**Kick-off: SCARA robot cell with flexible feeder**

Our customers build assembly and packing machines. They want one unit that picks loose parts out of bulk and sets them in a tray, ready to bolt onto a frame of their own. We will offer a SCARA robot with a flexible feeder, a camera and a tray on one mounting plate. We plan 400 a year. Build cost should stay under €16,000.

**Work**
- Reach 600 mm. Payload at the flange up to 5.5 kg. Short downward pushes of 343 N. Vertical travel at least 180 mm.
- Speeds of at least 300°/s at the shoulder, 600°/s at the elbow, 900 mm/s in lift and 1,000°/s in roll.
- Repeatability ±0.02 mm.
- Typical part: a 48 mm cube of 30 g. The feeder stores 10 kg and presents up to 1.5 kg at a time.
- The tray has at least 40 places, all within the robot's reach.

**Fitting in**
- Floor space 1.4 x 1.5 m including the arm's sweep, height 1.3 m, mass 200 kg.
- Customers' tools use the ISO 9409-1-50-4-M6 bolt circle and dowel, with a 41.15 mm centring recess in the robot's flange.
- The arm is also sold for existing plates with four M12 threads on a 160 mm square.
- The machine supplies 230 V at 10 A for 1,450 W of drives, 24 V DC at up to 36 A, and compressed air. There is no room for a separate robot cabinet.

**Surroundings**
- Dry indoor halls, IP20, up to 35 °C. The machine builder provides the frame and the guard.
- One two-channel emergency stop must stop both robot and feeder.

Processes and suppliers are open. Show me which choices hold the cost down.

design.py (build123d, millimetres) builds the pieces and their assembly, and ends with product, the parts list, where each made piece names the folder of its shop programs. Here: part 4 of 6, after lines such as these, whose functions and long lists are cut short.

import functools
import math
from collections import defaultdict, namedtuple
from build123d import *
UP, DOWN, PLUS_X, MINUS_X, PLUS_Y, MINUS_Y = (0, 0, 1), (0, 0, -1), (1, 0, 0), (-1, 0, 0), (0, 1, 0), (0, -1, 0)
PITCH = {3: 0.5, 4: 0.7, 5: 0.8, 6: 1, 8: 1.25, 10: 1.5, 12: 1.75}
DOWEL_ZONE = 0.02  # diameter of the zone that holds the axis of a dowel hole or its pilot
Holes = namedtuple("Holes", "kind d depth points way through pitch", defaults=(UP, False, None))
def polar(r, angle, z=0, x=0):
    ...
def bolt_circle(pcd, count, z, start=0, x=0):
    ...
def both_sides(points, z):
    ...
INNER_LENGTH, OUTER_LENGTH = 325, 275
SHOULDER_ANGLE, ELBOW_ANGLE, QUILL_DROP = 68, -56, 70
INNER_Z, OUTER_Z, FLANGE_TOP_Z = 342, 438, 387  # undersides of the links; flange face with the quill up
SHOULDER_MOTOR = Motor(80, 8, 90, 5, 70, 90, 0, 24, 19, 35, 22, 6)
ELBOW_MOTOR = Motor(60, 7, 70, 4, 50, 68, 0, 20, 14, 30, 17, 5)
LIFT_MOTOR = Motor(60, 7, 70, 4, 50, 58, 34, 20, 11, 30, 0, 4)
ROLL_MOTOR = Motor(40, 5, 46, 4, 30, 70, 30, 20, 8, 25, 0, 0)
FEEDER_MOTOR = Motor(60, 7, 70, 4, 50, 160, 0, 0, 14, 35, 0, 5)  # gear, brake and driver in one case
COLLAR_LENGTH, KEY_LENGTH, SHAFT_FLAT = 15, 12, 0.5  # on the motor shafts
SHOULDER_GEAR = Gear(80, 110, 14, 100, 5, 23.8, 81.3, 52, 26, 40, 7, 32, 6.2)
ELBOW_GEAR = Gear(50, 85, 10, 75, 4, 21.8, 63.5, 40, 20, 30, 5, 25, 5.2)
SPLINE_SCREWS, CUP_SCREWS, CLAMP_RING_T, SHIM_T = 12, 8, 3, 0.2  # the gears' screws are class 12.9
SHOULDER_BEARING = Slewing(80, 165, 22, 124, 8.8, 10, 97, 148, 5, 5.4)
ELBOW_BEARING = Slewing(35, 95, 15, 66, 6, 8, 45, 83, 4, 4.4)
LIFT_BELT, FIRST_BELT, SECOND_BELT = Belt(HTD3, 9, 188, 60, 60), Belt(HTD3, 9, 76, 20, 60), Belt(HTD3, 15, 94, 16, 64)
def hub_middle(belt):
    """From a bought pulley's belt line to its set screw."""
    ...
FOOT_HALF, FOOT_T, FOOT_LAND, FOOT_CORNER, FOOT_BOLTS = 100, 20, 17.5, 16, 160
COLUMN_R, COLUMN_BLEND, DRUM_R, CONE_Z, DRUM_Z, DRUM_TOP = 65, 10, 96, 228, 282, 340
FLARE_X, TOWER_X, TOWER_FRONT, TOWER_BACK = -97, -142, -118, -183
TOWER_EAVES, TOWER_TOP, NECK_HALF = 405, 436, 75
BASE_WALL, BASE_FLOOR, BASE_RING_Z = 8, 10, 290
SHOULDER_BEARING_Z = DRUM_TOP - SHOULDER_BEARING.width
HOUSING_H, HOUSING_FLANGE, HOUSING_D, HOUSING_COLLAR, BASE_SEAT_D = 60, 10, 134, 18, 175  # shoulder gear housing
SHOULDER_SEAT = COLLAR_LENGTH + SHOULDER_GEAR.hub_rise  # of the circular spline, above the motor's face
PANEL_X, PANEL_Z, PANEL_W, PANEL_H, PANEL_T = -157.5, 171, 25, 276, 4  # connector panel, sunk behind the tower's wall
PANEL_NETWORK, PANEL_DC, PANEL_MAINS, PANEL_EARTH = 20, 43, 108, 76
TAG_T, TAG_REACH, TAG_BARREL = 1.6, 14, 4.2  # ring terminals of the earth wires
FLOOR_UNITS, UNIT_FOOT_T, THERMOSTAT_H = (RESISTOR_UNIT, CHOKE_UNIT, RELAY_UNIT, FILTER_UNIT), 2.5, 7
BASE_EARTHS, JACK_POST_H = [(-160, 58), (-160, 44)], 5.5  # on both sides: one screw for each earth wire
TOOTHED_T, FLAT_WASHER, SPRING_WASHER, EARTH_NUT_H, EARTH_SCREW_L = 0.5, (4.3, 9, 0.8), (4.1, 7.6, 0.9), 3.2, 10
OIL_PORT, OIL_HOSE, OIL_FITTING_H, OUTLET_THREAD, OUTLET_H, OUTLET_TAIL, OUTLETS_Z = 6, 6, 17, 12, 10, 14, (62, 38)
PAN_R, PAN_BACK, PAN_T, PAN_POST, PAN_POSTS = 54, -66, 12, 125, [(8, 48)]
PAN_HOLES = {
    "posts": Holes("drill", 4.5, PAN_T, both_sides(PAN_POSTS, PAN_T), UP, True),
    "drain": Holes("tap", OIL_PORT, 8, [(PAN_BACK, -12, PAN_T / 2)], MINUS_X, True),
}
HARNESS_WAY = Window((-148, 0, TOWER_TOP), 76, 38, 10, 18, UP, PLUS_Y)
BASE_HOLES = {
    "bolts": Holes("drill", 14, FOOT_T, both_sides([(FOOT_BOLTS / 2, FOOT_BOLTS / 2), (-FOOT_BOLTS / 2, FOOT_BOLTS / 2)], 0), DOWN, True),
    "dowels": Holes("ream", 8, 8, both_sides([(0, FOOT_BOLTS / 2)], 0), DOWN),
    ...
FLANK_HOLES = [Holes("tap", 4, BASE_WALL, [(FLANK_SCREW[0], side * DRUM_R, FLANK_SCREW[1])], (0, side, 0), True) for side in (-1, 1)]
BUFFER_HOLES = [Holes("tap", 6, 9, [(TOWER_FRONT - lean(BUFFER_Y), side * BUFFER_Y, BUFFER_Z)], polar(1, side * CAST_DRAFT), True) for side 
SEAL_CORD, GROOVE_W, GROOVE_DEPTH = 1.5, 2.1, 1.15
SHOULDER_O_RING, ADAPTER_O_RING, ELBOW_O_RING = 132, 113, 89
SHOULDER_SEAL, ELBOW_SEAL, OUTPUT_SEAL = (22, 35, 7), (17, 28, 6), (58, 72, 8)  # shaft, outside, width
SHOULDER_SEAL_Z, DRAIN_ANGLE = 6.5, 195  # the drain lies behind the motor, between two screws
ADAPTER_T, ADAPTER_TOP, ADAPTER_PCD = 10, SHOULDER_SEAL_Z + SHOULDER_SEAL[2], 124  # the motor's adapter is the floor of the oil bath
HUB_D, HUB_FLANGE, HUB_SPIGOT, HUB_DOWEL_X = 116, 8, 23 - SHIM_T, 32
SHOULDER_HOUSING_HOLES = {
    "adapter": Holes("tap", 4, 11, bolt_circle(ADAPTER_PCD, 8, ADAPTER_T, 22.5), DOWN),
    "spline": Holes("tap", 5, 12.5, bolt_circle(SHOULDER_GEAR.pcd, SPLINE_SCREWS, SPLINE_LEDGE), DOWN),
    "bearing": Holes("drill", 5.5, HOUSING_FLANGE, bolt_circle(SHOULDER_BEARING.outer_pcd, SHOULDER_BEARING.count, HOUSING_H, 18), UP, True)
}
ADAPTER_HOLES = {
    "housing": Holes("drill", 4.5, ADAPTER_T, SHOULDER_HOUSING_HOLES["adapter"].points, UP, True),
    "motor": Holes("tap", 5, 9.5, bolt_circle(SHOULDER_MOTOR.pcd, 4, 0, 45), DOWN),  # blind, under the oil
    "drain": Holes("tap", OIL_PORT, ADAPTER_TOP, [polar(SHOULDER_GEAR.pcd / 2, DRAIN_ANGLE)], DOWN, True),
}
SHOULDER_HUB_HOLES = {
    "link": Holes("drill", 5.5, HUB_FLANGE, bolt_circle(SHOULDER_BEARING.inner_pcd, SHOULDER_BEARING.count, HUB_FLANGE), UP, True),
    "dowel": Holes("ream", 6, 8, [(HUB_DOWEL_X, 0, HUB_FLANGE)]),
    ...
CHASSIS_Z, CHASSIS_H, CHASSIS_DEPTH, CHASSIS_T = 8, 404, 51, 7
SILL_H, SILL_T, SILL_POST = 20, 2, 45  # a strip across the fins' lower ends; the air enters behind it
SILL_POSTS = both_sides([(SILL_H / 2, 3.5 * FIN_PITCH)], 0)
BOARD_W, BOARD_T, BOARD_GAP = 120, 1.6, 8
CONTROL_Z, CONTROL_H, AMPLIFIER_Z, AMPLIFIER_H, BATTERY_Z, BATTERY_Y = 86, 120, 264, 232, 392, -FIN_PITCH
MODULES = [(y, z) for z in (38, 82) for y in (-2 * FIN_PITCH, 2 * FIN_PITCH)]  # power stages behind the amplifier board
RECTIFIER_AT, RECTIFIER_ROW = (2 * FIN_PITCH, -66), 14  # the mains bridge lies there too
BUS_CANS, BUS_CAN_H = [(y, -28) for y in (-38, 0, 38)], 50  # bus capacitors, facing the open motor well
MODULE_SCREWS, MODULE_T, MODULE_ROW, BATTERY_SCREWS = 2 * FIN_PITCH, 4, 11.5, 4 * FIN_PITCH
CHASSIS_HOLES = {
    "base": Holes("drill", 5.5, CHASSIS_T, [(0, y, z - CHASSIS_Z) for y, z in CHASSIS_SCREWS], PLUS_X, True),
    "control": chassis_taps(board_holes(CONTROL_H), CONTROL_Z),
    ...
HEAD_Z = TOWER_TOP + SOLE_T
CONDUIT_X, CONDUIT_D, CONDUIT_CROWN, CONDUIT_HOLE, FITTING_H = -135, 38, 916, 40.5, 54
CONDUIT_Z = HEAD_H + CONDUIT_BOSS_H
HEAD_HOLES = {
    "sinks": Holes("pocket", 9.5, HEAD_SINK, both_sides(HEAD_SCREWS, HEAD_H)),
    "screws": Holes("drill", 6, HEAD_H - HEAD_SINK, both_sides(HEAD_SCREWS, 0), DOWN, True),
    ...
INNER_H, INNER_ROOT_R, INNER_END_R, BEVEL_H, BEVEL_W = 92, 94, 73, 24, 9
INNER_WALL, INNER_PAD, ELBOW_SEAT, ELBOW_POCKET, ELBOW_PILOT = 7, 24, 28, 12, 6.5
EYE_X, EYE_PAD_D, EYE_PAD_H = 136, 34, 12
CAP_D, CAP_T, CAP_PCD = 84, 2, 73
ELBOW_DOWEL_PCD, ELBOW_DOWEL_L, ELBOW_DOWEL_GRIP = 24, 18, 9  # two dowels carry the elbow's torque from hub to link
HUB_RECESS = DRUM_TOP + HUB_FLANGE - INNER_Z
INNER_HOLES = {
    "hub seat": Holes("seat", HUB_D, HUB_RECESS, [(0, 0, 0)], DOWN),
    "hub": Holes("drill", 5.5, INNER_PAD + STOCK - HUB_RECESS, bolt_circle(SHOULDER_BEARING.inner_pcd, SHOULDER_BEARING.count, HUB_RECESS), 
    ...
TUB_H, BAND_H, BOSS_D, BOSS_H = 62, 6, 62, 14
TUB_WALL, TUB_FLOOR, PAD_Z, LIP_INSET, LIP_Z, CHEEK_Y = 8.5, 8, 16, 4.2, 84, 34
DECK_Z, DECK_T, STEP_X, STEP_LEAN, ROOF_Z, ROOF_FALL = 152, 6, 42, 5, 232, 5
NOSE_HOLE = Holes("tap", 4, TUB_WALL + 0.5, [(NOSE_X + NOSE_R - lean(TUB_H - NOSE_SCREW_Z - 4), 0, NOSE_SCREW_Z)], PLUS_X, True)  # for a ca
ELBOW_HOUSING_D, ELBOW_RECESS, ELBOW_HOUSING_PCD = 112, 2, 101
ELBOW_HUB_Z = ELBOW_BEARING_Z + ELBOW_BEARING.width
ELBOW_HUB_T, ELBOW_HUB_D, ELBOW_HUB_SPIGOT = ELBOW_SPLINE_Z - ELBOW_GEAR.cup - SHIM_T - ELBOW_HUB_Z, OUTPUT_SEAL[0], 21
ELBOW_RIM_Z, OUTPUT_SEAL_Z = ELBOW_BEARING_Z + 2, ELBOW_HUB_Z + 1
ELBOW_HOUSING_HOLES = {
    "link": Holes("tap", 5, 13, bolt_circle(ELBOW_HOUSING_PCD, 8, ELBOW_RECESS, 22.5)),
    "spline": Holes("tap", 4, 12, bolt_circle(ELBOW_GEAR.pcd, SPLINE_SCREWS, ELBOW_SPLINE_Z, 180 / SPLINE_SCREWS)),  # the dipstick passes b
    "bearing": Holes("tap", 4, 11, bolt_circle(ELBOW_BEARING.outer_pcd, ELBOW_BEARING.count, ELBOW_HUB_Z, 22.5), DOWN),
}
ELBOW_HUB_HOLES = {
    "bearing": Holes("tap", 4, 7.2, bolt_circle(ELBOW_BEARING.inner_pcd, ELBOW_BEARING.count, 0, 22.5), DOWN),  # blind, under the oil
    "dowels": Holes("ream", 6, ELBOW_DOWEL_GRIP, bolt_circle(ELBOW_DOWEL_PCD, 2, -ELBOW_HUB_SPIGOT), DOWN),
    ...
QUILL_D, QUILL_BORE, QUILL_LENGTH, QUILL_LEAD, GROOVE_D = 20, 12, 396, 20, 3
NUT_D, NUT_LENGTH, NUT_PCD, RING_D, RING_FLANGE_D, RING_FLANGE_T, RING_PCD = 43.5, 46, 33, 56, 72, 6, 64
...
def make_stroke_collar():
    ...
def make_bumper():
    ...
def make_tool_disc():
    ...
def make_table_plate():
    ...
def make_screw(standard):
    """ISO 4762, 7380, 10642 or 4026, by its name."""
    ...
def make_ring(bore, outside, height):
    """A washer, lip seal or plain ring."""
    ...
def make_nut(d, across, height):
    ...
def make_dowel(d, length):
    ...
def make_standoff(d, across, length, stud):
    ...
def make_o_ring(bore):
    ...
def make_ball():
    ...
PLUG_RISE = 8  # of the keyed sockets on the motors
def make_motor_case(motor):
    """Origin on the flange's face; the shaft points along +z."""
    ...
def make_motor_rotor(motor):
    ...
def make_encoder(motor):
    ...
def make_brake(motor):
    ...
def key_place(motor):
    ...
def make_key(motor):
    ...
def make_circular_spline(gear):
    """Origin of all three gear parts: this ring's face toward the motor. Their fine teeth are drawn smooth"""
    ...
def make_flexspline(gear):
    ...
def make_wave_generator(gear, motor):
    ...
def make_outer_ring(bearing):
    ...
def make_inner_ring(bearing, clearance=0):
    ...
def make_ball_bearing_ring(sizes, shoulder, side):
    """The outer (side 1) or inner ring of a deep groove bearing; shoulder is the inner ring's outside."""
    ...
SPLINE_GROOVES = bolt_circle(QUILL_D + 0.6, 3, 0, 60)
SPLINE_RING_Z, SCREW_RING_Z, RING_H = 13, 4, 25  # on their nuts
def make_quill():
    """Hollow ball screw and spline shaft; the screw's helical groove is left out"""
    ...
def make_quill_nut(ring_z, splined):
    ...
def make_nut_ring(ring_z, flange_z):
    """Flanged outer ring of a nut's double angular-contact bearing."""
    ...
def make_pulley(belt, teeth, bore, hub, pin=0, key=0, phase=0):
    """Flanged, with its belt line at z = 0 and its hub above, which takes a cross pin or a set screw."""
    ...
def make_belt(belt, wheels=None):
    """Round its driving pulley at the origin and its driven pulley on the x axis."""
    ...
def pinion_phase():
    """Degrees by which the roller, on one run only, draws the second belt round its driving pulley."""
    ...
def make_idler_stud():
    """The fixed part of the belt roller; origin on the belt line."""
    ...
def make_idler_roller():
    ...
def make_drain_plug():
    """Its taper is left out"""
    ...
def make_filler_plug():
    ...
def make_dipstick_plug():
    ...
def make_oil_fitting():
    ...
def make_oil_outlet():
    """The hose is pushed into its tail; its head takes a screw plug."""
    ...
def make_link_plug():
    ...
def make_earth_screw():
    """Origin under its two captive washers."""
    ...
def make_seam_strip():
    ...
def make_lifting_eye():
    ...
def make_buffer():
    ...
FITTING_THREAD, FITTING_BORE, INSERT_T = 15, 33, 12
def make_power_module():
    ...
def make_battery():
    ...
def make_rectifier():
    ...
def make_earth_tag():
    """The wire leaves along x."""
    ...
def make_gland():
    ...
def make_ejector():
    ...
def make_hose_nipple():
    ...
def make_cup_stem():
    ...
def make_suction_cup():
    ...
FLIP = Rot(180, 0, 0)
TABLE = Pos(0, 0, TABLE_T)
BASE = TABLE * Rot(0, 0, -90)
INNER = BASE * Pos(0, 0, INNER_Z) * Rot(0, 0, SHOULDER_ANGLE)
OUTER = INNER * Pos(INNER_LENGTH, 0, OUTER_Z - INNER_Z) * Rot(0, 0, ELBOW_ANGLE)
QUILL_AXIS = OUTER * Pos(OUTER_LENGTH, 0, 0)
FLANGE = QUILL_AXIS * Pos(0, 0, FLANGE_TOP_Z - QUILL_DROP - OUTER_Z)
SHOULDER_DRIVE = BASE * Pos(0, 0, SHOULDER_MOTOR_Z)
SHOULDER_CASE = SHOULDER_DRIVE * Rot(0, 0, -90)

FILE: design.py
SHOULDER_SET = SHOULDER_DRIVE * Pos(0, 0, SHOULDER_SEAT)
SHOULDER_OUTPUT = INNER * Pos(0, 0, DRUM_TOP - INNER_Z)
ELBOW_DRIVE = OUTER * Pos(0, 0, PAD_Z) * Rot(0, 0, 180) * FLIP
ELBOW_SET = ELBOW_DRIVE * Pos(0, 0, COLLAR_LENGTH + ELBOW_GEAR.hub_rise)
ELBOW_OUTPUT = INNER * Pos(INNER_LENGTH, 0, ELBOW_SEAT + ELBOW_BEARING.width)
LIFT_PLATE, ROLL_PLATE = OUTER * Pos(LIFT_MOTOR_X, 0, PAD_Z + LONG_POST), OUTER * Pos(ROLL_MOTOR_X, 0, PAD_Z + SHORT_POST)
ON_PLATE = Pos(0, 0, MOTOR_PLATE_T) * Rot(0, 0, 180) * FLIP
LIFT_DRIVE, ROLL_DRIVE = LIFT_PLATE * ON_PLATE, ROLL_PLATE * ON_PLATE
LIFT_PINION = OUTER * Pos(LIFT_MOTOR_X, 0, LIFT_BELT_Z) * Rot(0, 0, 180) * FLIP
ROLL_PINION = OUTER * Pos(ROLL_MOTOR_X, 0, FIRST_BELT_Z) * Rot(0, 0, 180)
COUNTER_WHEEL, COUNTER_PINION = OUTER * Pos(COUNTER_X, 0, FIRST_BELT_Z) * FLIP, OUTER * Pos(COUNTER_X, 0, SECOND_BELT_Z)
COUNTER_BEARINGS = [OUTER * Pos(COUNTER_X, 0, z) for z in (PAD_Z - SMALL_BEARING[2], LIP_Z)]
IDLER = OUTER * Pos(IDLER_X, IDLER_Y, SECOND_BELT_Z)
SPLINE_NUT, SCREW_NUT, NUT_PLATE = QUILL_AXIS * Pos(0, 0, SPLINE_NUT_Z), QUILL_AXIS * Pos(0, 0, SCREW_NUT_Z), OUTER * Pos(0, 0, LIP_Z)
CHASSIS, HEAD, SOLE = BASE * Pos(TOWER_BACK, 0, CHASSIS_Z), BASE * Pos(0, 0, HEAD_Z), BASE * Pos(0, 0, TOWER_TOP)
PANEL = BASE * Plane((PANEL_X, DRUM_R - BASE_WALL - PANEL_T, PANEL_Z), MINUS_X, PLUS_Y).location
DUMP, CHOKE, STOP_RELAY, FILTER = [BASE * Pos(unit.x, 0, BASE_FLOOR) for unit in FLOOR_UNITS]
PAN = BASE * Pos(0, 0, BASE_FLOOR + PAN_POST)
# The panel's stud is locked by a nut of its own; its tag, two washers and a second nut follow.
STUD_SEAT = PANEL * Plane((0, PANEL_EARTH, 0), MINUS_Y, DOWN).location
STUD_TAG = STUD_SEAT * Pos(0, 0, TOOTHED_T + EARTH_NUT_H)
STUD_NUTS = [STUD_SEAT * Pos(0, 0, TOOTHED_T), STUD_TAG * Pos(0, 0, TAG_T + FLAT_WASHER[2] + SPRING_WASHER[2])]
EARTH_SEATS = [*[BASE * Pos(*point) for point in both_sides(BASE_EARTHS, BASE_FLOOR)],
               CHASSIS * Plane(CHASSIS_HOLES["earth"].points[0], MINUS_Y, PLUS_X).location, OUTER * Plane(OUTER_HOLES["earth"].points[0], MINUS_Y, UP).location]
EARTH_TAGS, EARTH_BODIES = [seat * Pos(0, 0, TOOTHED_T) for seat in EARTH_SEATS], ["base"] * 5 + ["outer link"]
FEEDER, POST, TRAY = TABLE * Pos(FEEDER_X, 0), TABLE * Pos(*POST_AT), TABLE * Pos(*TRAY_AT)
CAMERA = POST * Pos(SECTION / 2 + STRAP_T + CAMERA_W / 2, CAMERA_Y, BOOM_Z - CAMERA_H / 2)
BRACES = [POST * Rot(0, 0, a) * Pos((SECTION + BRACE_RUN) / 2, 0, STAND_T + BRACE_RUN / 2) * Rot(0, 45, 0) for a in BRACE_ANGLES]
CUBES = [TRAY * Pos(column * CELL_PITCH, row * CELL_PITCH, TRAY_Z + TRAY_T) for column, row in TRAY_CUBES]
CUBES += [FEEDER * Pos(x, y, SHAKER_TOP + FEED_PLATE_T) * Rot(0, 0, turn) for x, y, turn in PLATE_CUBES]
CUBES += [FEEDER * Pos(x, y, BIN_FLOOR + BIN_T + layer * CUBE) for x, y, layer in BIN_CUBES]
QUARTERS = [Rot(0, 0, 90 * k) for k in range(4)]


def on_chassis(z, gap=0):
    return BASE * Plane((TOWER_BACK + gap, 0, z), PLUS_Y, PLUS_X).location


def across(x, at=(0, 0), side=1):
    """A place in the feeder whose z runs across it, to the right or (side -1) to the left."""
    return FEEDER * Plane((x, *at), PLUS_Y, (side, 0, 0)).location


CONTROL, AMPLIFIER = on_chassis(CONTROL_Z, BOARD_GAP), on_chassis(AMPLIFIER_Z, BOARD_GAP)
BATTERY = on_chassis(BATTERY_Z) * Pos(BATTERY_Y, 0)
SILL = CHASSIS * Plane((-CHASSIS_T - SILL_POST, 0, 0), UP, MINUS_X).location
FEEDER_WALLS = [across(-BODY_HALF), across(BODY_HALF - SIDE_T)]
FEEDER_PLATES = [across(BODY_HALF - SIDE_T - SHORT_POST, at, -1) * Rot(0, 0, 180 - angle) for at, angle in FEEDER_DRIVES]
FEEDER_CASES = [place * Pos(0, 0, MOTOR_PLATE_T) * Rot(0, 0, -90) * FLIP for place in FEEDER_PLATES]
FEEDER_RELAY = FEEDER * Pos(0, FEEDER_RELAY_Y, BED_T) * Rot(0, 0, 90)
CONTACTORS = [FEEDER * Pos(0, y, BED_T) for y in CONTACTORS_Y]
FEEDER_BELTS = [across(FEEDER_BELT_X, at) * Rot(0, 0, angle) for at, angle in FEEDER_DRIVES]
FEEDER_WHEELS = [across(FEEDER_BELT_X, shafts[0]) * Rot(0, 0, angle) for shafts, angle in ((SHAKER_SHAFTS, SHAKER_LEAN), (BIN_SHAFTS, BIN_LEAN))]
FEEDER_ROTORS = [across(BODY_HALF - SIDE_T - SHORT_POST - MOTOR_PLATE_T, at) * Rot(0, 0, angle) for at, angle in FEEDER_DRIVES]
SET_COLLARS = [across(side * SET_COLLAR_X, at, side) for at in SHAKER_SHAFTS + BIN_SHAFTS for side in (-1, 1)]
ROCKERS = [across(side * SHAKER_ROCKER_X, at) * Rot(0, 0, SHAKER_LEAN) for at in SHAKER_SHAFTS for side in (-1, 1)]
ROCKERS += [across(BIN_ROCKER_X, at) * Rot(0, 0, BIN_LEAN) for at in BIN_SHAFTS]
PIVOTS = [across(side * SHAKER_HALF, at, side) for at in SHAKER_PINS for side in (-1, 1)]
BIN_PIVOTS = [across(BRACKET_X, at) for at in BIN_PINS]
BIN_STACK = BIN_SPACER[2] + BIN_BEARING[2]
BIN_SPACERS = [place * Pos(0, 0, k * BIN_STACK) for place in BIN_PIVOTS for k in (0, 1)]
BIN_BEARINGS = [place * Pos(0, 0, BIN_SPACER[2]) for place in BIN_SPACERS]
BIN_WASHERS = [across(BRACKET_X - BRACKET_T, at, -1) for at in BIN_PINS]
STOP_ARMS = [across(PULLEY_PIN_X, shafts[1]) * Rot(0, 0, angle) for shafts, angle in ((SHAKER_SHAFTS, SHAKER_LEAN + 180), (BIN_SHAFTS, BIN_LEAN))]
STOP_POSTS = [across(BODY_HALF - SIDE_T, at, -1) for at in STOP_PINS]
PIVOT_BUSHES = [place * Pos(0, 0, ROCKER_PLAY + BUSH_FLANGE) * FLIP for place in PIVOTS]
PIVOT_WASHERS = [place * Pos(0, 0, SHAKER_PIVOT.length - THRUST_T) for place in PIVOTS]
ROCKER_BODIES = ["front rocker"] * 2 + ["rear rocker"] * 2 + ["bin rocker", "rear bin rocker"]
COLLAR_BODIES = [body for body in ("front rocker", "rear rocker", "bin rocker", "rear bin rocker") for _ in range(2)]


def over(frame, holes, grip=0):
    """A place above each hole's mouth, with z pointing out of it."""
    return [frame * Plane(p, z_dir=holes.way).location * Pos(0, 0, grip) for p in holes.points]


def spread(frame, points, turn=Rot(0, 0, 0)):
    return [frame * Pos(*p) * turn for p in points]


def set_screw_place(frame, tip, z, length):
    return frame * Pos(tip + length, 0, z) * Rot(0, 90, 0)


OIL_FITTINGS, OIL_OUTLETS = over(SHOULDER_DRIVE, ADAPTER_HOLES["drain"]) + over(PAN, PAN_HOLES["drain"]), over(BASE, BASE_HOLES["oil"])
COPIES, BODIES, SCREWS = defaultdict(list), defaultdict(list), {}


def put(name, bodies, shape, places):
    """The copies of a piece, each noted under the body that carries it."""
    places = places if isinstance(places, list) else [places]
    for body in bodies if isinstance(bodies, list) else [bodies] * len(places):
        COPIES[name].append(f"{name}-{len(COPIES[name]) + 1}")
        BODIES[body].append(COPIES[name][-1])
    return [place * shape for place in places]


def screws(name, bodies, standard, places):
    SCREWS[name] = {"bought": standard}
    return put(name, bodies, make_screw(standard), places)


# ======== Words for the parts list, the wiring and the order of assembly
def at(frame, *point):
    return [round(v, 3) for v in (frame * Pos(*point)).position]


def way(frame, direction):
    return [round(v, 6) for v in (frame * Pos(*direction)).position - frame.position]


def made(folder, material, finish, **words):
    return {"folder": folder, "material": material, "finish": finish, **words}


def bought(name, material, finish, grams, threads=(), **words):
    return {"bought": name, "material": material, "finish": finish, "grams": grams, **({"threads": list(threads)} if threads else {}), **words}


def tapped(*sets):
    return [{"male": False, "d": holes.d, "pitch": thread_pitch(holes), "from": list(p), "to": list(Vector(p) - Vector(holes.way) * holes.depth)}
            for holes in sets for p in holes.points]


def stud(d, pitch, end, start=0):
    return [{"male": True, "d": d, "pitch": pitch, "from": [0, 0, start], "to": [0, 0, end]}]


def bore_thread(d, pitch, top, depth):
    return tapped(Holes("tap", d, depth, [(0, 0, top)], UP, False, pitch))


def ring_threads(bearing):
    return tapped(Holes("tap", bearing.screw, bearing.width, bolt_circle(bearing.inner_pcd, bearing.count, bearing.width)))


def dowelled(pilot, dowel):
    """Tolerances of one side of the tool's joint: its face and its pilot are the datums, and pilot and dowel hole are placed closely."""
    rounds = [(pilot, [0, 0, PILOT_DEPTH / 2]), (dowel.d, list(Vector(dowel.points[0]) - Vector(dowel.way) * dowel.depth / 2))]
    return {"general": "ISO 2768-mK", "datums": [[0, FLANGE_PCD / 2, 0], [pilot / 2, 0, PILOT_DEPTH / 2]],
            "features": [{"at": point, "d": d, "position": DOWEL_ZONE} for d, point in rounds]}


def pulley_entry(belt, teeth, bore, hub, grams, pinned=False, keyed=False):
    name = f"timing pulley HTD {belt.tooth.pitch}M, {teeth} teeth, {belt.width} mm belt, bore {bore}" + ", hub drilled for a pin" * pinned + ", with keyway" * keyed
    return bought(name, "aluminium 6061", "aluminium", grams,
                  () if pinned else tapped(Holes("tap", 4, (hub - bore) / 2, [(hub / 2, 0, hub_middle(belt))], PLUS_X)))


def belt_entry(belt, grams):
    return bought(f"timing belt round-tooth {belt.tooth.pitch} mm, {belt.width} wide, endless, {belt.teeth * belt.tooth.pitch} long, {belt.teeth} teeth, high-torque grade",
                  "rubber", "black rubber", grams, flexible=True)


def standoff_entry(d, length, end, grams):
    return bought(f"hexagon standoff male-female M{d} x {length}", "steel", "zinc steel", grams, stud(d, PITCH[d], -end) + bore_thread(d, PITCH[d], length, 2 * d))


def hinge(name, on, moves, frame, span=None):
    return {"name": name, "type": "hinge", "on": on, "moves": moves, "at": at(frame, 0, 0, 0), "axis": way(frame, UP), **({"range": span} if span else {})}


def fit(names, direction=None, travel=60, **words):
    """A step of assembly; a piece's name stands for all its copies."""
    copies = [copy for name in ([names] if isinstance(names, str) else names) for copy in COPIES.get(name, [name])]
    return {"put": copies, **({"from": list(direction), "travel": travel} if direction else {}), **words}


def fit_each(names, places, travel=20, direction=UP):
    """One step a copy, each along its own axis."""
    return [fit(copy, way(place, direction), travel) for copy, place in zip(COPIES[names] if isinstance(names, str) else names, places)]


def group(name, *steps):
    return {"group": name, "steps": list(steps)}


# Sockets on the two boards, in each board's own x and y
AMPLIFIER_PLUGS = {"mains": (24, -107), "link": (-16, -106), "thermostat": (-4, -106), "stop return": (-22.5, -98.5), "resistor": (7, 29),
                   **dict(zip(("shoulder", "elbow", "lift", "roll"), MODULES))}
CONTROL_PLUGS = {"link": (-28, 50), "shoulder": (-42, 36), "elbow": (-21, 36), "lift": (0, 36), "roll": (21, 36), "brake": (42, 36), "battery": (2, 50),
                 "supply": (31, -48), "display": (-46, 14), "lamp": (-48, 4), "button": (-48, -6), "valve": (24, 50), "network": (44, -7),
                 "stop": (42, -36), "stop return": (27, -36), "signals": (42, -22), "belt": (42, 22)}
# The lines in the conduit: diameter, and their place in its section (toward the inside of the arch, across it)
HARNESS = {"air 6 a": (6, polar(11.5, 0)), "air 6 b": (6, polar(11.5, -40)), "air 4 a": (4, polar(11.5, -76)), "air 4 b": (4, polar(11.5, -106)),
           "air 4 c": (4, polar(11.5, -136)), "user": (6, polar(11.5, 186)), "elbow power": (5, polar(11.5, 148)), "lift power": (5, polar(11.5, 112)),
           "roll power": (5, polar(11.5, 76)), "valve": (3, polar(11.5, 40)), "elbow encoder": (4, polar(5, 180)), "lift encoder": (4, polar(5, 90)),
           "roll encoder": (4, polar(5, 0)), "brake": (3, polar(5, 270)), "earth": (2.6, (0, 0, 0))}
ARCH_SPRING = 660  # height at which the conduit begins to curve


def run(body, d, corners):
    """Points and directions of a cable along straight legs, with bends of at least four diameters' radius where there is room."""
    points = [Vector(p) for p in corners]
    legs = [b - a for a, b in zip(points, points[1:])]
    out = [(points[0], legs[0])]
    for k, (before, after) in enumerate(zip(legs, legs[1:])):
        room = min(before.length * (0.49 if k else 0.95), after.length * (0.49 if k < len(legs) - 2 else 0.95))
        cut = min(4 * d * max(math.tan(math.radians(before.get_angle(after)) / 2), 0.5), room)
        out += [(points[k + 1] - before.normalized() * cut, before), (points[k + 1] + after.normalized() * cut, after)]
    return [[body, list(p), list(v.normalized())] for p, v in out + [(points[-1], legs[-1])]]


def lead(d, finish, corners, body="base"):
    return {"d": d, "finish": finish, "through": run(body, d, corners)}


def arch(offset=(0, 0, 0)):
    """Half an ellipse from above the tower to above the elbow."""
    start, end = Vector(at(BASE, CONDUIT_X, 0, ARCH_SPRING)), Vector(at(OUTER, 0, 0, ARCH_SPRING - OUTER_Z))
    along = (end - start).normalized()
    middle = (start + end) / 2 + Vector(UP).cross(along) * offset[1]
    half, rise = (end - start).length / 2 - offset[0], CONDUIT_CROWN - ARCH_SPRING - offset[0]
    out = []
    for body, angle in (("base", 0), ("inner link", 90), ("outer link", 180)):
        c, s, _ = polar(1, angle)
        out.append([body, list(middle - along * half * c + Vector(UP) * rise * s), list((along * half * s + Vector(UP) * rise * c).normalized())])
    return out


def insert_places():
    """In the two conduit fittings, turned to the lines; the arch turns the second one over."""
    start, end = Vector(at(HEAD, CONDUIT_X, 0, CONDUIT_Z + INSERT_T)), Vector(at(OUTER, 0, 0, DECK_Z + INSERT_T))
    along = Vector(end.X - start.X, end.Y - start.Y)
    return [Plane(start, along, UP).location, Plane(end, -along, DOWN).location]


def conduit():
    ends = [["base", at(HEAD, CONDUIT_X, 0, CONDUIT_Z + 22), list(UP)], ["outer link", at(OUTER, 0, 0, DECK_Z + 22), list(DOWN)]]
    return {"d": CONDUIT_D, "finish": "black plastic", "through": [ends[0], *arch(), ends[1]]}  # a ribbed tube round the other lines, drawn smooth


def through_conduit(line, finish, before, after, dip=DECK_Z - 36):
    """From the corners before it in the base, through the conduit, to the corners after it in the outer link."""
    d, offset = HARNESS[line]
    bow = arch(offset)
    start, end = bow[0][1][:2], bow[-1][1][:2]
    if before[-1][2] < TABLE_T + TOWER_TOP:  # up through the tower's roof
        shaft = TABLE * Pos(0, CONDUIT_X - HARNESS_WAY.centre[0])
        rising = [at(shaft, *start, TOWER_EAVES), at(shaft, *start, HEAD_Z + 8), at(TABLE, *start, HEAD_Z + 42)]
    else:
        rising = [(*start, before[-1][2])]
    return {"d": d, "finish": finish, "through": run("base", d, [*before, *rising, at(TABLE, *start, HEAD_Z + CONDUIT_Z + FITTING_H)]) + bow
            + run("outer link", d, [at(TABLE, *end, OUTER_Z + DECK_Z + 20), at(TABLE, *end, OUTER_Z + dip), *after])}


def from_board(frame, spot, rise):
    return [at(frame, *spot, BOARD_T), at(frame, *spot, rise)]


def up_from_control(plug, rise=BUS_CAN_H + 12):
    """From a socket on the control board, up in front of the bus capacitors and back into the tower."""
    y = CONTROL_PLUGS[plug][0] / 3
    return [*from_board(CONTROL, CONTROL_PLUGS[plug], rise), at(AMPLIFIER, y, 5, rise), at(AMPLIFIER, y, 55, rise - 26)]


def into_motor(frame, motor, z, reach=26):
    """The last leg, into the side of a motor's socket."""
    return [at(frame, x, -(motor.frame + PLUG_RISE) / 2 - 1, z) for x in (reach, math.copysign(7, reach))]


def user_line(line, finish, holes, k, tail):
    """From a fitting on the connector housing to its twin on the elbow deck."""
    (x0, y0, z0), (x1, y1, z1) = HEAD_HOLES[holes].points[k], DECK_HOLES[holes].points[k]
    return through_conduit(line, finish, [at(HEAD, x0, y0, z0 - tail), at(HEAD, x0, y0, 24 - 6 * k)],
                           [at(OUTER, x1, y1, DECK_Z - 41), at(OUTER, x1, y1, z1 - tail)], DECK_Z - 41)


def from_panel(y, tail, frame, spot, rise):
    """From the back of the connector panel to a socket on a board."""
    return [at(PANEL, 0, y, PANEL_T - tail), at(PANEL, 0, y, -26), at(PANEL, -rise + 17.5, y, -46), *from_board(frame, spot, rise)[::-1]]


def from_tag(place, straight=8):
    return [at(place, x, 0, TAG_BARREL / 2) for x in (TAG_REACH, TAG_REACH + straight)]


def to_head(plug, y, *corners):
    """From the control board up the tower and along the sole of the connector housing."""
    x = HARNESS_WAY.centre[0] + 12
    return [*up_from_control(plug, BUS_CAN_H + 16), at(BASE, x, y, TOWER_EAVES), at(HEAD, x, y, 8), *[at(HEAD, *p) for p in corners]]


def oil_hose(k, *corners):
    """From the gear's drain (0) or the drip pan (1), falling all the way to its outlet."""
    start = [at(OIL_FITTINGS[k], 0, 0, OIL_FITTING_H + reach) for reach in (0, 22)]
    end = [at(OIL_OUTLETS[k], 0, 0, -OUTLET_TAIL - reach) for reach in (24, 0)]
    return lead(OIL_HOSE, "#e6dcb4 plastic", [*start, *[at(BASE, *p) for p in corners], *end])


def to_feeder_motor(k, d, finish, corners):
    """Along corners in the feeder to a motor's socket."""
    socket = [at(FEEDER_CASES[k], 0, -FEEDER_MOTOR.frame / 2 - PLUG_RISE - reach, 14 - FEEDER_MOTOR.body) for reach in (35, 0)]
    return lead(d, finish, [*[at(FEEDER, *p) for p in corners], *socket])


def feeder_lead(d, finish, corners):
    return lead(d, finish, [at(FEEDER, *p) for p in corners])


def from_contactor(k, x, side, z=48, reach=20):
    """In the feeder: a terminal on a contactor's back (side 1) or front, and a point straight out from it."""
    return [(x, CONTACTORS_Y[k] + side * (CONTACTOR_UNIT.length / 2 + out), z) for out in (0, reach)]


def pose(shoulder, elbow, flange_z, roll=0):
    """Joint values from the arm's own angles and the height of its flange."""
    return {"shoulder": shoulder - SHOULDER_ANGLE, "elbow": elbow - ELBOW_ANGLE, "lift": flange_z - FLANGE_TOP_Z + QUILL_DROP, "roll": roll}


def above(frame, x, y):
    """Shoulder and elbow angles that bring the quill over a point."""
    x, y, _ = at(frame, x, y, 0)
    bend = math.acos((x * x + y * y - INNER_LENGTH**2 - OUTER_LENGTH**2) / (2 * INNER_LENGTH * OUTER_LENGTH))
    swing = math.atan2(x, -y) + math.atan2(OUTER_LENGTH * math.sin(bend), INNER_LENGTH + OUTER_LENGTH * math.cos(bend))
    return round(math.degrees(swing), 1), round(-math.degrees(bend), 1)


if __name__ == "__main__":
    assembly = Compound(children=[
        *put("Table plate", "base", make_table_plate(), Pos(0, 0, 0)),  # Table plate
        *put("Table gland", "base", make_gland(), POST * Pos(*GLAND_AT)),  # Table gland
        *put("Base", "base", make_base(), BASE),  # Base
        *put("Foot washer", "base", make_ring(13, 24, 2.5), spread(BASE * Pos(0, 0, FOOT_LAND), BASE_HOLES["bolts"].points)),  # Foot washer
        *screws("Foot bolt", "base", "ISO4762 M12x35", spread(BASE * Pos(0, 0, FOOT_LAND + 2.5), BASE_HOLES["bolts"].points)),  # Foot bolt
        *put("Shoulder buffer", "base", make_buffer(), [over(BASE, holes)[0] for holes in BUFFER_HOLES]),  # Shoulder buffer
        *screws("Flank screw", "base", "ISO7380 M4x8", [over(BASE, holes)[0] for holes in FLANK_HOLES]),  # Flank screw
        *put("Shoulder housing", "base", make_shoulder_housing(), SHOULDER_DRIVE),  # Shoulder housing
        *put("Shoulder adapter", "base", make_shoulder_adapter(), SHOULDER_DRIVE),  # Shoulder adapter
        *put("Adapter O-ring", "base", make_o_ring(ADAPTER_O_RING), SHOULDER_DRIVE * Pos(0, 0, ADAPTER_T - GROOVE_DEPTH / 2)),  # Adapter O-ring
        *screws("Adapter screw", "base", "ISO4762 M4x20", over(SHOULDER_DRIVE, SHOULDER_HOUSING_HOLES["adapter"], ADAPTER_T)),  # Adapter screw
        *put("Shoulder seal", "base", make_ring(*SHOULDER_SEAL), SHOULDER_DRIVE * Pos(0, 0, SHOULDER_SEAL_Z)),  # Shoulder seal
        *put("Shoulder O-ring", "base", make_o_ring(SHOULDER_O_RING), SHOULDER_DRIVE * Pos(0, 0, HOUSING_H - GROOVE_DEPTH / 2)),  # Shoulder O-ring
        *put("Pan post", "base", make_standoff(4, 7, PAN_POST, 8), spread(BASE * Pos(0, 0, BASE_FLOOR), BASE_HOLES["pan"].points)),  # Pan post
        *put("Drip pan", "base", make_drip_pan(), PAN),  # Drip pan
        *screws("Pan screw", "base", "ISO4762 M4x18", over(PAN, PAN_HOLES["posts"])),  # Pan screw
        *put("Oil fitting", "base", make_oil_fitting(), OIL_FITTINGS),  # Oil fitting
        *put("Oil outlet", "base", make_oil_outlet(), OIL_OUTLETS),  # Oil outlet
        *put("Drain plug", ["base", "inner link"], make_drain_plug(),
             [OIL_OUTLETS[0] * Pos(0, 0, OUTLET_H), *over(ELBOW_OUTPUT, ELBOW_HUB_HOLES["drain"])]),  # Drain plug
        *put("Filler plug", "inner link", make_filler_plug(), over(SHOULDER_OUTPUT, SHOULDER_HUB_HOLES["filler"])),  # Filler plug
        *put("Dipstick plug", "outer link", make_dipstick_plug(), over(OUTER, OUTER_HOLES["filler"])),  # Dipstick plug
        *put("Shoulder motor", "base", make_motor_case(SHOULDER_MOTOR), SHOULDER_CASE),  # Shoulder motor
        *put("Shoulder encoder", "base", make_encoder(SHOULDER_MOTOR), SHOULDER_CASE),  # Shoulder encoder
        *screws("Shoulder motor screw", "base", "ISO4762 M5x16", over(SHOULDER_DRIVE, ADAPTER_HOLES["motor"], SHOULDER_MOTOR.flange)),  # Shoulder motor screw
        *put("Shoulder rotor", "shoulder rotor", make_motor_rotor(SHOULDER_MOTOR), SHOULDER_DRIVE),  # Shoulder rotor
        *put("Shoulder key", "shoulder rotor", make_key(SHOULDER_MOTOR), SHOULDER_DRIVE * key_place(SHOULDER_MOTOR)),  # Shoulder key
        *put("Shoulder wave generator", "shoulder rotor", make_wave_generator(SHOULDER_GEAR, SHOULDER_MOTOR), SHOULDER_SET),  # Shoulder wave generator
        *put("Shaft end washer", ["shoulder rotor", "elbow rotor"], make_ring(5.3, 25, 2),
             [SHOULDER_SET * Pos(0, 0, SHOULDER_GEAR.width), ELBOW_SET * Pos(0, 0, ELBOW_GEAR.width)]),  # Shaft end washer
        *screws("Shaft end screw", ["shoulder rotor", "elbow rotor"], "ISO4762 M5x12",
                [SHOULDER_SET * Pos(0, 0, SHOULDER_GEAR.width + 2), ELBOW_SET * Pos(0, 0, ELBOW_GEAR.width + 2)]),  # Shaft end screw
        *put("Shoulder circular spline", "base", make_circular_spline(SHOULDER_GEAR), SHOULDER_SET),  # Shoulder circular spline
        *screws("Shoulder spline screw", "base", "ISO4762 M5x25", over(SHOULDER_DRIVE, SHOULDER_HOUSING_HOLES["spline"], SHOULDER_GEAR.width)),  # Shoulder spline screw
        *put("Shoulder bearing outer ring", "base", make_outer_ring(SHOULDER_BEARING), BASE * Pos(0, 0, SHOULDER_BEARING_Z)),  # Shoulder bearing outer ring
        *screws("Shoulder bearing screw", "base", "ISO4762 M5x35",
                over(BASE, BASE_HOLES["bearing"], HOUSING_FLANGE + SHOULDER_BEARING.width - SHOULDER_BEARING.sink)),  # Shoulder bearing screw
        *put("Shoulder bearing inner ring", "inner link", make_inner_ring(SHOULDER_BEARING),
             SHOULDER_OUTPUT * Pos(0, 0, -SHOULDER_BEARING.width)),  # Shoulder bearing inner ring
        *put("Shoulder flexspline", "inner link", make_flexspline(SHOULDER_GEAR), SHOULDER_SET * Rot(0, 0, SHOULDER_ANGLE)),  # Shoulder flexspline
        *put("Shoulder shim", "inner link", clamp_ring(SHOULDER_GEAR, SHIM_T), SHOULDER_OUTPUT * Pos(0, 0, -HUB_SPIGOT - SHIM_T)),  # Shoulder shim
        *put("Shoulder clamp ring", "inner link", make_shoulder_clamp_ring(),
             SHOULDER_OUTPUT * Pos(0, 0, -HUB_SPIGOT - SHIM_T - SHOULDER_GEAR.boss_t - CLAMP_RING_T)),  # Shoulder clamp ring
        *screws("Shoulder cup screw", "inner link", "ISO4762 M5x20",
                over(SHOULDER_OUTPUT, SHOULDER_HUB_HOLES["cup"], SHIM_T + SHOULDER_GEAR.boss_t + CLAMP_RING_T)),  # Shoulder cup screw
        *put("Shoulder hub", "inner link", make_shoulder_hub(), SHOULDER_OUTPUT),  # Shoulder hub
        *put("Hub dowel", "inner link", make_dowel(6, 16), over(SHOULDER_OUTPUT, SHOULDER_HUB_HOLES["dowel"], -8)),  # Hub dowel
        *put("Inner link", "inner link", make_inner_link(), INNER),  # Inner link
        *put("Link plug", "inner link", make_link_plug(), over(INNER, INNER_HOLES["drains"])),  # Link plug

        *screws("Inner link screw", "inner link", "ISO4762 M5x40", over(SHOULDER_OUTPUT, SHOULDER_HUB_HOLES["link"], INNER_PAD - HUB_RECESS)),  # Inner link screw
        *put("Lifting eye", "inner link", make_lifting_eye(), INNER * Pos(EYE_X, 0, INNER_H + EYE_PAD_H)),  # Lifting eye
        *put("Elbow buffer", "inner link", make_elbow_buffer(), INNER * Pos(EYE_X, 0, INNER_H)),  # Elbow buffer
        *put("Elbow screw ring", "inner link", make_elbow_screw_ring(), INNER * Pos(INNER_LENGTH, 0, ELBOW_POCKET - CLAMP_RING_T)),  # Elbow screw ring
        *screws("Elbow output screw", "inner link", "ISO4762 M4x40", over(INNER, INNER_HOLES["elbow"], CLAMP_RING_T)),  # Elbow output screw
        *put("Elbow cap", "inner link", make_elbow_cap(), INNER * Pos(INNER_LENGTH, 0, 0)),  # Elbow cap
        *screws("Elbow cap screw", "inner link", "ISO7380 M3x8", over(INNER, INNER_HOLES["cap"], CAP_T)),  # Elbow cap screw
        *put("Elbow bearing inner ring", "inner link", make_inner_ring(ELBOW_BEARING, 0.5),
             ELBOW_OUTPUT * Pos(0, 0, -ELBOW_BEARING.width) * Rot(0, 0, 22.5)),  # Elbow bearing inner ring
        *put("Elbow hub", "inner link", make_elbow_hub(), ELBOW_OUTPUT),  # Elbow hub
        *put("Elbow dowel", "inner link", make_dowel(6, ELBOW_DOWEL_L), over(ELBOW_OUTPUT, ELBOW_HUB_HOLES["dowels"], -ELBOW_DOWEL_GRIP)),  # Elbow dowel
        *put("Elbow flexspline", "inner link", make_flexspline(ELBOW_GEAR), ELBOW_SET * Rot(0, 0, ELBOW_ANGLE)),  # Elbow flexspline
        *put("Elbow shim", "inner link", clamp_ring(ELBOW_GEAR, SHIM_T), ELBOW_OUTPUT * Pos(0, 0, ELBOW_HUB_T)),  # Elbow shim
        *put("Elbow clamp ring", "inner link", make_elbow_clamp_ring(), ELBOW_OUTPUT * Pos(0, 0, ELBOW_HUB_T + SHIM_T + ELBOW_GEAR.boss_t)),  # Elbow clamp ring
        *screws("Elbow cup screw", "inner link", "ISO4762 M4x14", over(ELBOW_OUTPUT, ELBOW_HUB_HOLES["cup"], SHIM_T + ELBOW_GEAR.boss_t + CLAMP_RING_T)),  # Elbow cup screw
        *put("Elbow bearing outer ring", "outer link", make_outer_ring(ELBOW_BEARING), OUTER * Pos(0, 0, ELBOW_HUB_Z) * FLIP),  # Elbow bearing outer ring
        *screws("Elbow bearing screw", "outer link", "ISO4762 M4x20",
                over(OUTER, ELBOW_HOUSING_HOLES["bearing"], ELBOW_BEARING.width - ELBOW_BEARING.sink)),  # Elbow bearing screw
        *put("Elbow housing", "outer link", make_elbow_housing(), OUTER),  # Elbow housing
        *put("Elbow output seal", "outer link", make_ring(*OUTPUT_SEAL), OUTER * Pos(0, 0, OUTPUT_SEAL_Z)),  # Elbow output seal
        *put("Elbow circular spline", "outer link", make_circular_spline(ELBOW_GEAR), ELBOW_SET * Rot(0, 0, 180 / SPLINE_SCREWS)),  # Elbow circular spline
        *screws("Elbow spline screw", "outer link", "ISO4762 M4x20", over(OUTER, ELBOW_HOUSING_HOLES["spline"], ELBOW_GEAR.width)),  # Elbow spline screw
        *put("Elbow O-ring", "outer link", make_o_ring(ELBOW_O_RING), OUTER * Pos(0, 0, ELBOW_RECESS - GROOVE_DEPTH / 2)),  # Elbow O-ring
        *put("Outer link", "outer link", make_outer_link(), OUTER),  # Outer link
        *screws("Outer link screw", "outer link", "ISO4762 M5x25", over(OUTER, ELBOW_HOUSING_HOLES["link"], PAD_Z - ELBOW_RECESS)),  # Outer link screw
        *put("Elbow seal", "outer link", make_ring(*ELBOW_SEAL), OUTER * Pos(0, 0, ELBOW_RECESS)),  # Elbow seal
        *put("Elbow motor", "outer link", make_motor_case(ELBOW_MOTOR), ELBOW_DRIVE),  # Elbow motor
        *put("Elbow encoder", "outer link", make_encoder(ELBOW_MOTOR), ELBOW_DRIVE),  # Elbow encoder
        *screws("Elbow motor screw", "outer link", "ISO4762 M4x14", over(OUTER, OUTER_HOLES["motor"], ELBOW_MOTOR.flange)),  # Elbow motor screw
        *put("Elbow rotor", "elbow rotor", make_motor_rotor(ELBOW_MOTOR), ELBOW_DRIVE),  # Elbow rotor
        *put("Elbow key", "elbow rotor", make_key(ELBOW_MOTOR), ELBOW_DRIVE * key_place(ELBOW_MOTOR)),  # Elbow key
        *put("Elbow wave generator", "elbow rotor", make_wave_generator(ELBOW_GEAR, ELBOW_MOTOR), ELBOW_SET),  # Elbow wave generator
        *put("Spline nut ring", "outer link", make_nut_ring(SPLINE_RING_Z, SPLINE_SEAT - SPLINE_NUT_Z), SPLINE_NUT),  # Spline nut ring
        *screws("Spline ring screw", "outer link", "ISO4762 M4x12", over(OUTER, OUTER_HOLES["spline"], RING_FLANGE_T)),  # Spline ring screw
        *put("Spline nut", "spline nut", make_quill_nut(SPLINE_RING_Z, True), SPLINE_NUT),  # Spline nut
        *put("Roll pulley", "spline nut", make_roll_pulley(), SPLINE_NUT * Pos(0, 0, NUT_LENGTH)),  # Roll pulley
        *screws("Roll pulley screw", "spline nut", "ISO4762 M4x16", over(SPLINE_NUT * Pos(0, 0, NUT_LENGTH), pulley_holes(ROLL_PULLEY_H)["screws"])),  # Roll pulley screw
        *put("Countershaft", "countershaft", make_countershaft(), OUTER * Pos(COUNTER_X, 0, PAD_Z)),  # Countershaft
        *put("Counter bearing inner ring", "countershaft", make_ball_bearing_ring(SMALL_BEARING, 10.2, -1), COUNTER_BEARINGS),  # Counter bearing inner ring
        *put("Counter bearing outer ring", "outer link", make_ball_bearing_ring(SMALL_BEARING, 10.2, 1), COUNTER_BEARINGS),  # Counter bearing outer ring
        *put("Large counter pulley", "countershaft", make_pulley(FIRST_BELT, FIRST_BELT.driven, COUNTER_D, 24, COUNTER_PIN), COUNTER_WHEEL),  # Large counter pulley
        *put("Small counter pulley", "countershaft", make_pulley(SECOND_BELT, SECOND_BELT.driver, COUNTER_D, 17, COUNTER_PIN, phase=pinion_phase()),
             COUNTER_PINION),  # Small counter pulley
        *put("Counter pin", "countershaft", make_ring(1.8, COUNTER_PIN, COUNTER_PIN_L),
             over(OUTER * Pos(COUNTER_X, 0, PAD_Z), COUNTER_HOLES, -(COUNTER_D + COUNTER_PIN_L) / 2)),  # Counter pin
        *put("Second roll belt", "outer link", make_belt(SECOND_BELT, SECOND_WHEELS), COUNTER_PINION),  # Second roll belt
        *put("Idler roller", "idler", make_idler_roller(), IDLER),  # Idler roller
        *put("Idler stud", "outer link", make_idler_stud(), IDLER),  # Idler stud
        *put("Idler post", "outer link", make_idler_post(), IDLER * Pos(0, 0, IDLER_TOP)),  # Idler post
        *put("Idler washer", "outer link", make_ring(*IDLER_WASHER), NUT_PLATE * Pos(IDLER_X, IDLER_Y, NUT_PLATE_T)),  # Idler washer
        *screws("Idler screw", "outer link", "ISO4762 M5x20", NUT_PLATE * Pos(IDLER_X, IDLER_Y, NUT_PLATE_T + IDLER_WASHER[2])),  # Idler screw
        *put("First roll belt", "outer link", make_belt(FIRST_BELT), OUTER * Pos(ROLL_MOTOR_X, 0, FIRST_BELT_Z)),  # First roll belt
        *put("Roll motor post", "outer link", make_standoff(5, 10, SHORT_POST, 8), over(OUTER, OUTER_HOLES["roll posts"])),  # Roll motor post
        *put("Roll motor plate", "outer link", make_roll_motor_plate(), ROLL_PLATE),  # Roll motor plate
        *screws("Roll plate screw", "outer link", "ISO4762 M5x12", spread(ROLL_PLATE, motor_posts(ROLL_POST_X, 0, MOTOR_PLATE_T))),  # Roll plate screw
        *put("Roll motor", "outer link", make_motor_case(ROLL_MOTOR), ROLL_DRIVE),  # Roll motor
        *put("Roll brake", "outer link", make_brake(ROLL_MOTOR), ROLL_DRIVE),  # Roll brake
        *put("Roll encoder", "outer link", make_encoder(ROLL_MOTOR), ROLL_DRIVE),  # Roll encoder
        *screws("Roll motor screw", "outer link", "ISO4762 M4x10", over(ROLL_PLATE, motor_plate_holes(ROLL_MOTOR), ROLL_MOTOR.flange)),  # Roll motor screw
        *put("Roll rotor", "roll rotor", make_motor_rotor(ROLL_MOTOR), ROLL_DRIVE),  # Roll rotor
        *put("Roll motor pulley", "roll rotor", make_pulley(FIRST_BELT, FIRST_BELT.driver, ROLL_MOTOR.shaft, 17), ROLL_PINION),  # Roll motor pulley
        *screws("Roll set screw", "roll rotor", "ISO4026 M4x5",
                set_screw_place(ROLL_PINION, ROLL_MOTOR.shaft / 2 - SHAFT_FLAT, hub_middle(FIRST_BELT), 5)),  # Roll set screw
        *put("Nut plate", "outer link", make_nut_plate(), NUT_PLATE),  # Nut plate
        *put("Nut plate dowel", "outer link", make_dowel(4, 16), over(OUTER, OUTER_HOLES["dowels"], -8)),  # Nut plate dowel
        *screws("Nut plate screw", "outer link", "ISO4762 M5x20", over(OUTER, OUTER_HOLES["plate"], NUT_PLATE_T)),  # Nut plate screw
        *put("Screw nut ring", "outer link", make_nut_ring(SCREW_RING_Z, LIP_Z + NUT_PLATE_T - SCREW_NUT_Z), SCREW_NUT),  # Screw nut ring
        *screws("Screw ring screw", "outer link", "ISO4762 M4x16", over(NUT_PLATE, NUT_PLATE_HOLES["ring"], RING_FLANGE_T)),  # Screw ring screw
        *put("Screw nut", "screw nut", make_quill_nut(SCREW_RING_Z, False), SCREW_NUT),  # Screw nut
        *put("Lift pulley", "screw nut", make_lift_pulley(), SCREW_NUT * FLIP),  # Lift pulley
        *screws("Lift pulley screw", "screw nut", "ISO4762 M4x16", over(SCREW_NUT * FLIP, pulley_holes(LIFT_PULLEY_H)["screws"])),  # Lift pulley screw
        *put("Lift belt", "outer link", make_belt(LIFT_BELT), OUTER * Pos(LIFT_MOTOR_X, 0, LIFT_BELT_Z)),  # Lift belt
        *put("Lift motor post", "outer link", make_standoff(5, 10, LONG_POST, 8), over(OUTER, OUTER_HOLES["lift posts"])),  # Lift motor post
        *put("Motor plate", ["outer link", "base", "base"], make_motor_plate(), [LIFT_PLATE, *FEEDER_PLATES]),  # Motor plate
        *screws("Lift plate screw", "outer link", "ISO4762 M5x12", spread(LIFT_PLATE, motor_posts(LIFT_POST_X, 0, MOTOR_PLATE_T))),  # Lift plate screw
        *put("Lift motor", "outer link", make_motor_case(LIFT_MOTOR), LIFT_DRIVE),  # Lift motor
        *put("Lift brake", "outer link", make_brake(LIFT_MOTOR), LIFT_DRIVE),  # Lift brake
        *put("Lift encoder", "outer link", make_encoder(LIFT_MOTOR), LIFT_DRIVE),  # Lift encoder
        *screws("Lift motor screw", "outer link", "ISO4762 M4x12", over(LIFT_PLATE, motor_plate_holes(LIFT_MOTOR), LIFT_MOTOR.flange)),  # Lift motor screw
        *put("Lift rotor", "lift rotor", make_motor_rotor(LIFT_MOTOR), LIFT_DRIVE),  # Lift rotor
        *put("Lift key", "lift rotor", make_key(LIFT_MOTOR), LIFT_DRIVE * key_place(LIFT_MOTOR)),  # Lift key
        *put("Lift motor pulley", "lift rotor", make_pulley(LIFT_BELT, LIFT_BELT.driver, LIFT_MOTOR.shaft, 24, key=LIFT_MOTOR.key), LIFT_PINION),  # Lift motor pulley
        *put("Lift end washer", "lift rotor", make_ring(4.3, 20, 2), LIFT_DRIVE * Pos(0, 0, LIFT_MOTOR.reach)),  # Lift end washer
        *screws("Lift end screw", "lift rotor", "ISO4762 M4x12", LIFT_DRIVE * Pos(0, 0, LIFT_MOTOR.reach + 2)),  # Lift end screw
        *screws("Lift set screw", "lift rotor", "ISO4026 M4x5",
                set_screw_place(LIFT_PINION, LIFT_MOTOR.shaft / 2, hub_middle(LIFT_BELT), 5)),  # Lift set screw
        *put("Quill", "quill", make_quill(), FLANGE * Pos(0, 0, FLANGE_T)),  # Quill
        *put("Stroke collar", "quill", make_stroke_collar(), FLANGE * Pos(0, 0, COLLAR_Z)),  # Stroke collar
        *screws("Collar screw", "quill", "ISO4762 M4x16", over(FLANGE * Pos(0, 0, COLLAR_Z), COLLAR_HOLES["clamp ways"])),  # Collar screw
        *put("Bumper", "quill", make_bumper(), [FLANGE * Pos(0, 0, z) for z in (FLANGE_H, COLLAR_Z - BUMPER_T)]),  # Bumper
        *put("Tool flange", "quill", make_tool_flange(), FLANGE),  # Tool flange
        *screws("Flange screw", "quill", "ISO4762 M4x16", over(FLANGE, FLANGE_HOLES["clamp ways"])),  # Flange screw
        *put("Flange ball", "quill", make_ball(), FLANGE * Pos(SPLINE_GROOVES[1][0], 0, BALL_Z)),  # Flange ball
        *screws("Flange set screw", "quill", "ISO4026 M5x6",
                set_screw_place(FLANGE * Rot(0, 0, 180), GROOVE_D / 2 - SPLINE_GROOVES[1][0], BALL_Z, 6)),  # Flange set screw
        *put("Tool disc", "quill", make_tool_disc(), FLANGE),  # Tool disc
        *put("Tool dowel", "quill", make_dowel(6, 12), over(FLANGE, DISC_HOLES["dowel"], -6)),  # Tool dowel
        *screws("Tool screw", "quill", "ISO4762 M6x16", over(FLANGE, DISC_HOLES["screws"])),  # Tool screw
        *put("Hose nipple", "quill", make_hose_nipple(), FLANGE * Pos(0, 0, PILOT_DEPTH - 0.5)),  # Hose nipple
        *put("Cup stem", "quill", make_cup_stem(), FLANGE * Pos(0, 0, -DISC_T)),  # Cup stem
        *put("Suction cup", "quill", make_suction_cup(), FLANGE * Pos(0, 0, -DISC_T - STEM_LENGTH)),  # Suction cup
        *put("Ejector", "outer link", make_ejector(), NUT_PLATE * Pos(EJECTOR_X, 0, NUT_PLATE_T)),  # Ejector
        *screws("Ejector screw", "outer link", "ISO4762 M4x12", over(NUT_PLATE, NUT_PLATE_HOLES["ejector"], 4)),  # Ejector screw
        *put("Seam strip", "outer link", make_seam_strip(), OUTER * Pos(0, 0, TUB_H)),  # Seam strip
        *put("Front cover", "outer link", make_front_cover(), OUTER),  # Front cover
        *put("Rear cover", "outer link", make_rear_cover(), OUTER),  # Rear cover
        *screws("Cover screw", "outer link", "ISO7380 M4x10", [over(OUTER, holes)[0] for holes in FRONT_COVER_HOLES + REAR_COVER_HOLES]),  # Cover screw
        *screws("Nose screw", "outer link", "ISO7380 M4x8", over(OUTER, NOSE_HOLE)),  # Nose screw
        *put("Chassis", "base", make_chassis(), CHASSIS),  # Chassis
        *screws("Chassis screw", "base", "ISO4762 M5x16", over(BASE, BASE_HOLES["chassis"], CHASSIS_T)),  # Chassis screw
        *put("Sill post", "base", make_standoff(3, 5.5, SILL_POST, 6), spread(SILL * Pos(0, 0, -SILL_POST), SILL_POSTS)),  # Sill post
        *put("Chassis sill", "base", make_chassis_sill(), SILL),  # Chassis sill
        *screws("Sill screw", "base", "ISO7380 M3x6", spread(SILL * Pos(0, 0, SILL_T), SILL_POSTS)),  # Sill screw
        *put("Power module", "base", make_power_module(), spread(on_chassis(AMPLIFIER_Z), MODULES)),  # Power module
        *put("Rectifier", "base", make_rectifier(), on_chassis(AMPLIFIER_Z) * Pos(*RECTIFIER_AT)),  # Rectifier
        *screws("Module screw", "base", "ISO7380 M3x8", over(CHASSIS, CHASSIS_HOLES["modules"], MODULE_T)),  # Module screw
        *put("Board standoff", "base", make_standoff(3, 5.5, BOARD_GAP, 5),
             over(CHASSIS, CHASSIS_HOLES["control"]) + over(CHASSIS, CHASSIS_HOLES["amplifier"])),  # Board standoff
        *put("Control board", "base", make_control_board(), CONTROL),  # Control board
        *put("Amplifier board", "base", make_amplifier_board(), AMPLIFIER),  # Amplifier board
        *screws("Board screw", "base", "ISO4762 M3x6",
                [place for board in ("control", "amplifier") for place in over(CHASSIS, CHASSIS_HOLES[board], BOARD_GAP + BOARD_T)]),  # Board screw
        *put("Encoder battery", "base", make_battery(), BATTERY),  # Encoder battery
        *screws("Battery screw", "base", "ISO4762 M3x6", over(CHASSIS, CHASSIS_HOLES["battery"], 2)),  # Battery screw
        *put("Connector panel", "base", make_connector_panel(), PANEL),  # Connector panel
        *screws("Panel screw", "base", "ISO10642 M4x12", over(BASE, BASE_HOLES["panel"])),  # Panel screw
        *screws("Earth stud", "base", "ISO4762 M4x16", over(PANEL, PANEL_HOLES["earth"])),  # Earth stud
        *put("Earth tag", [*EARTH_BODIES, "base"], make_earth_tag(), [*EARTH_TAGS, STUD_TAG]),  # Earth tag
        *put("Earth washer", [*EARTH_BODIES, "base"], make_ring(4.3, 8, TOOTHED_T), [*EARTH_SEATS, STUD_SEAT]),  # Earth washer
        *put("Stud washer", "base", make_ring(*FLAT_WASHER), STUD_TAG * Pos(0, 0, TAG_T)),  # Stud washer
        *put("Stud lock washer", "base", make_ring(*SPRING_WASHER), STUD_TAG * Pos(0, 0, TAG_T + FLAT_WASHER[2])),  # Stud lock washer
        *put("Earth nut", "base", make_nut(4, 7, EARTH_NUT_H), STUD_NUTS),  # Earth nut
        *put("Earth screw", EARTH_BODIES, make_earth_screw(), [place * Pos(0, 0, TAG_T) for place in EARTH_TAGS]),  # Earth screw
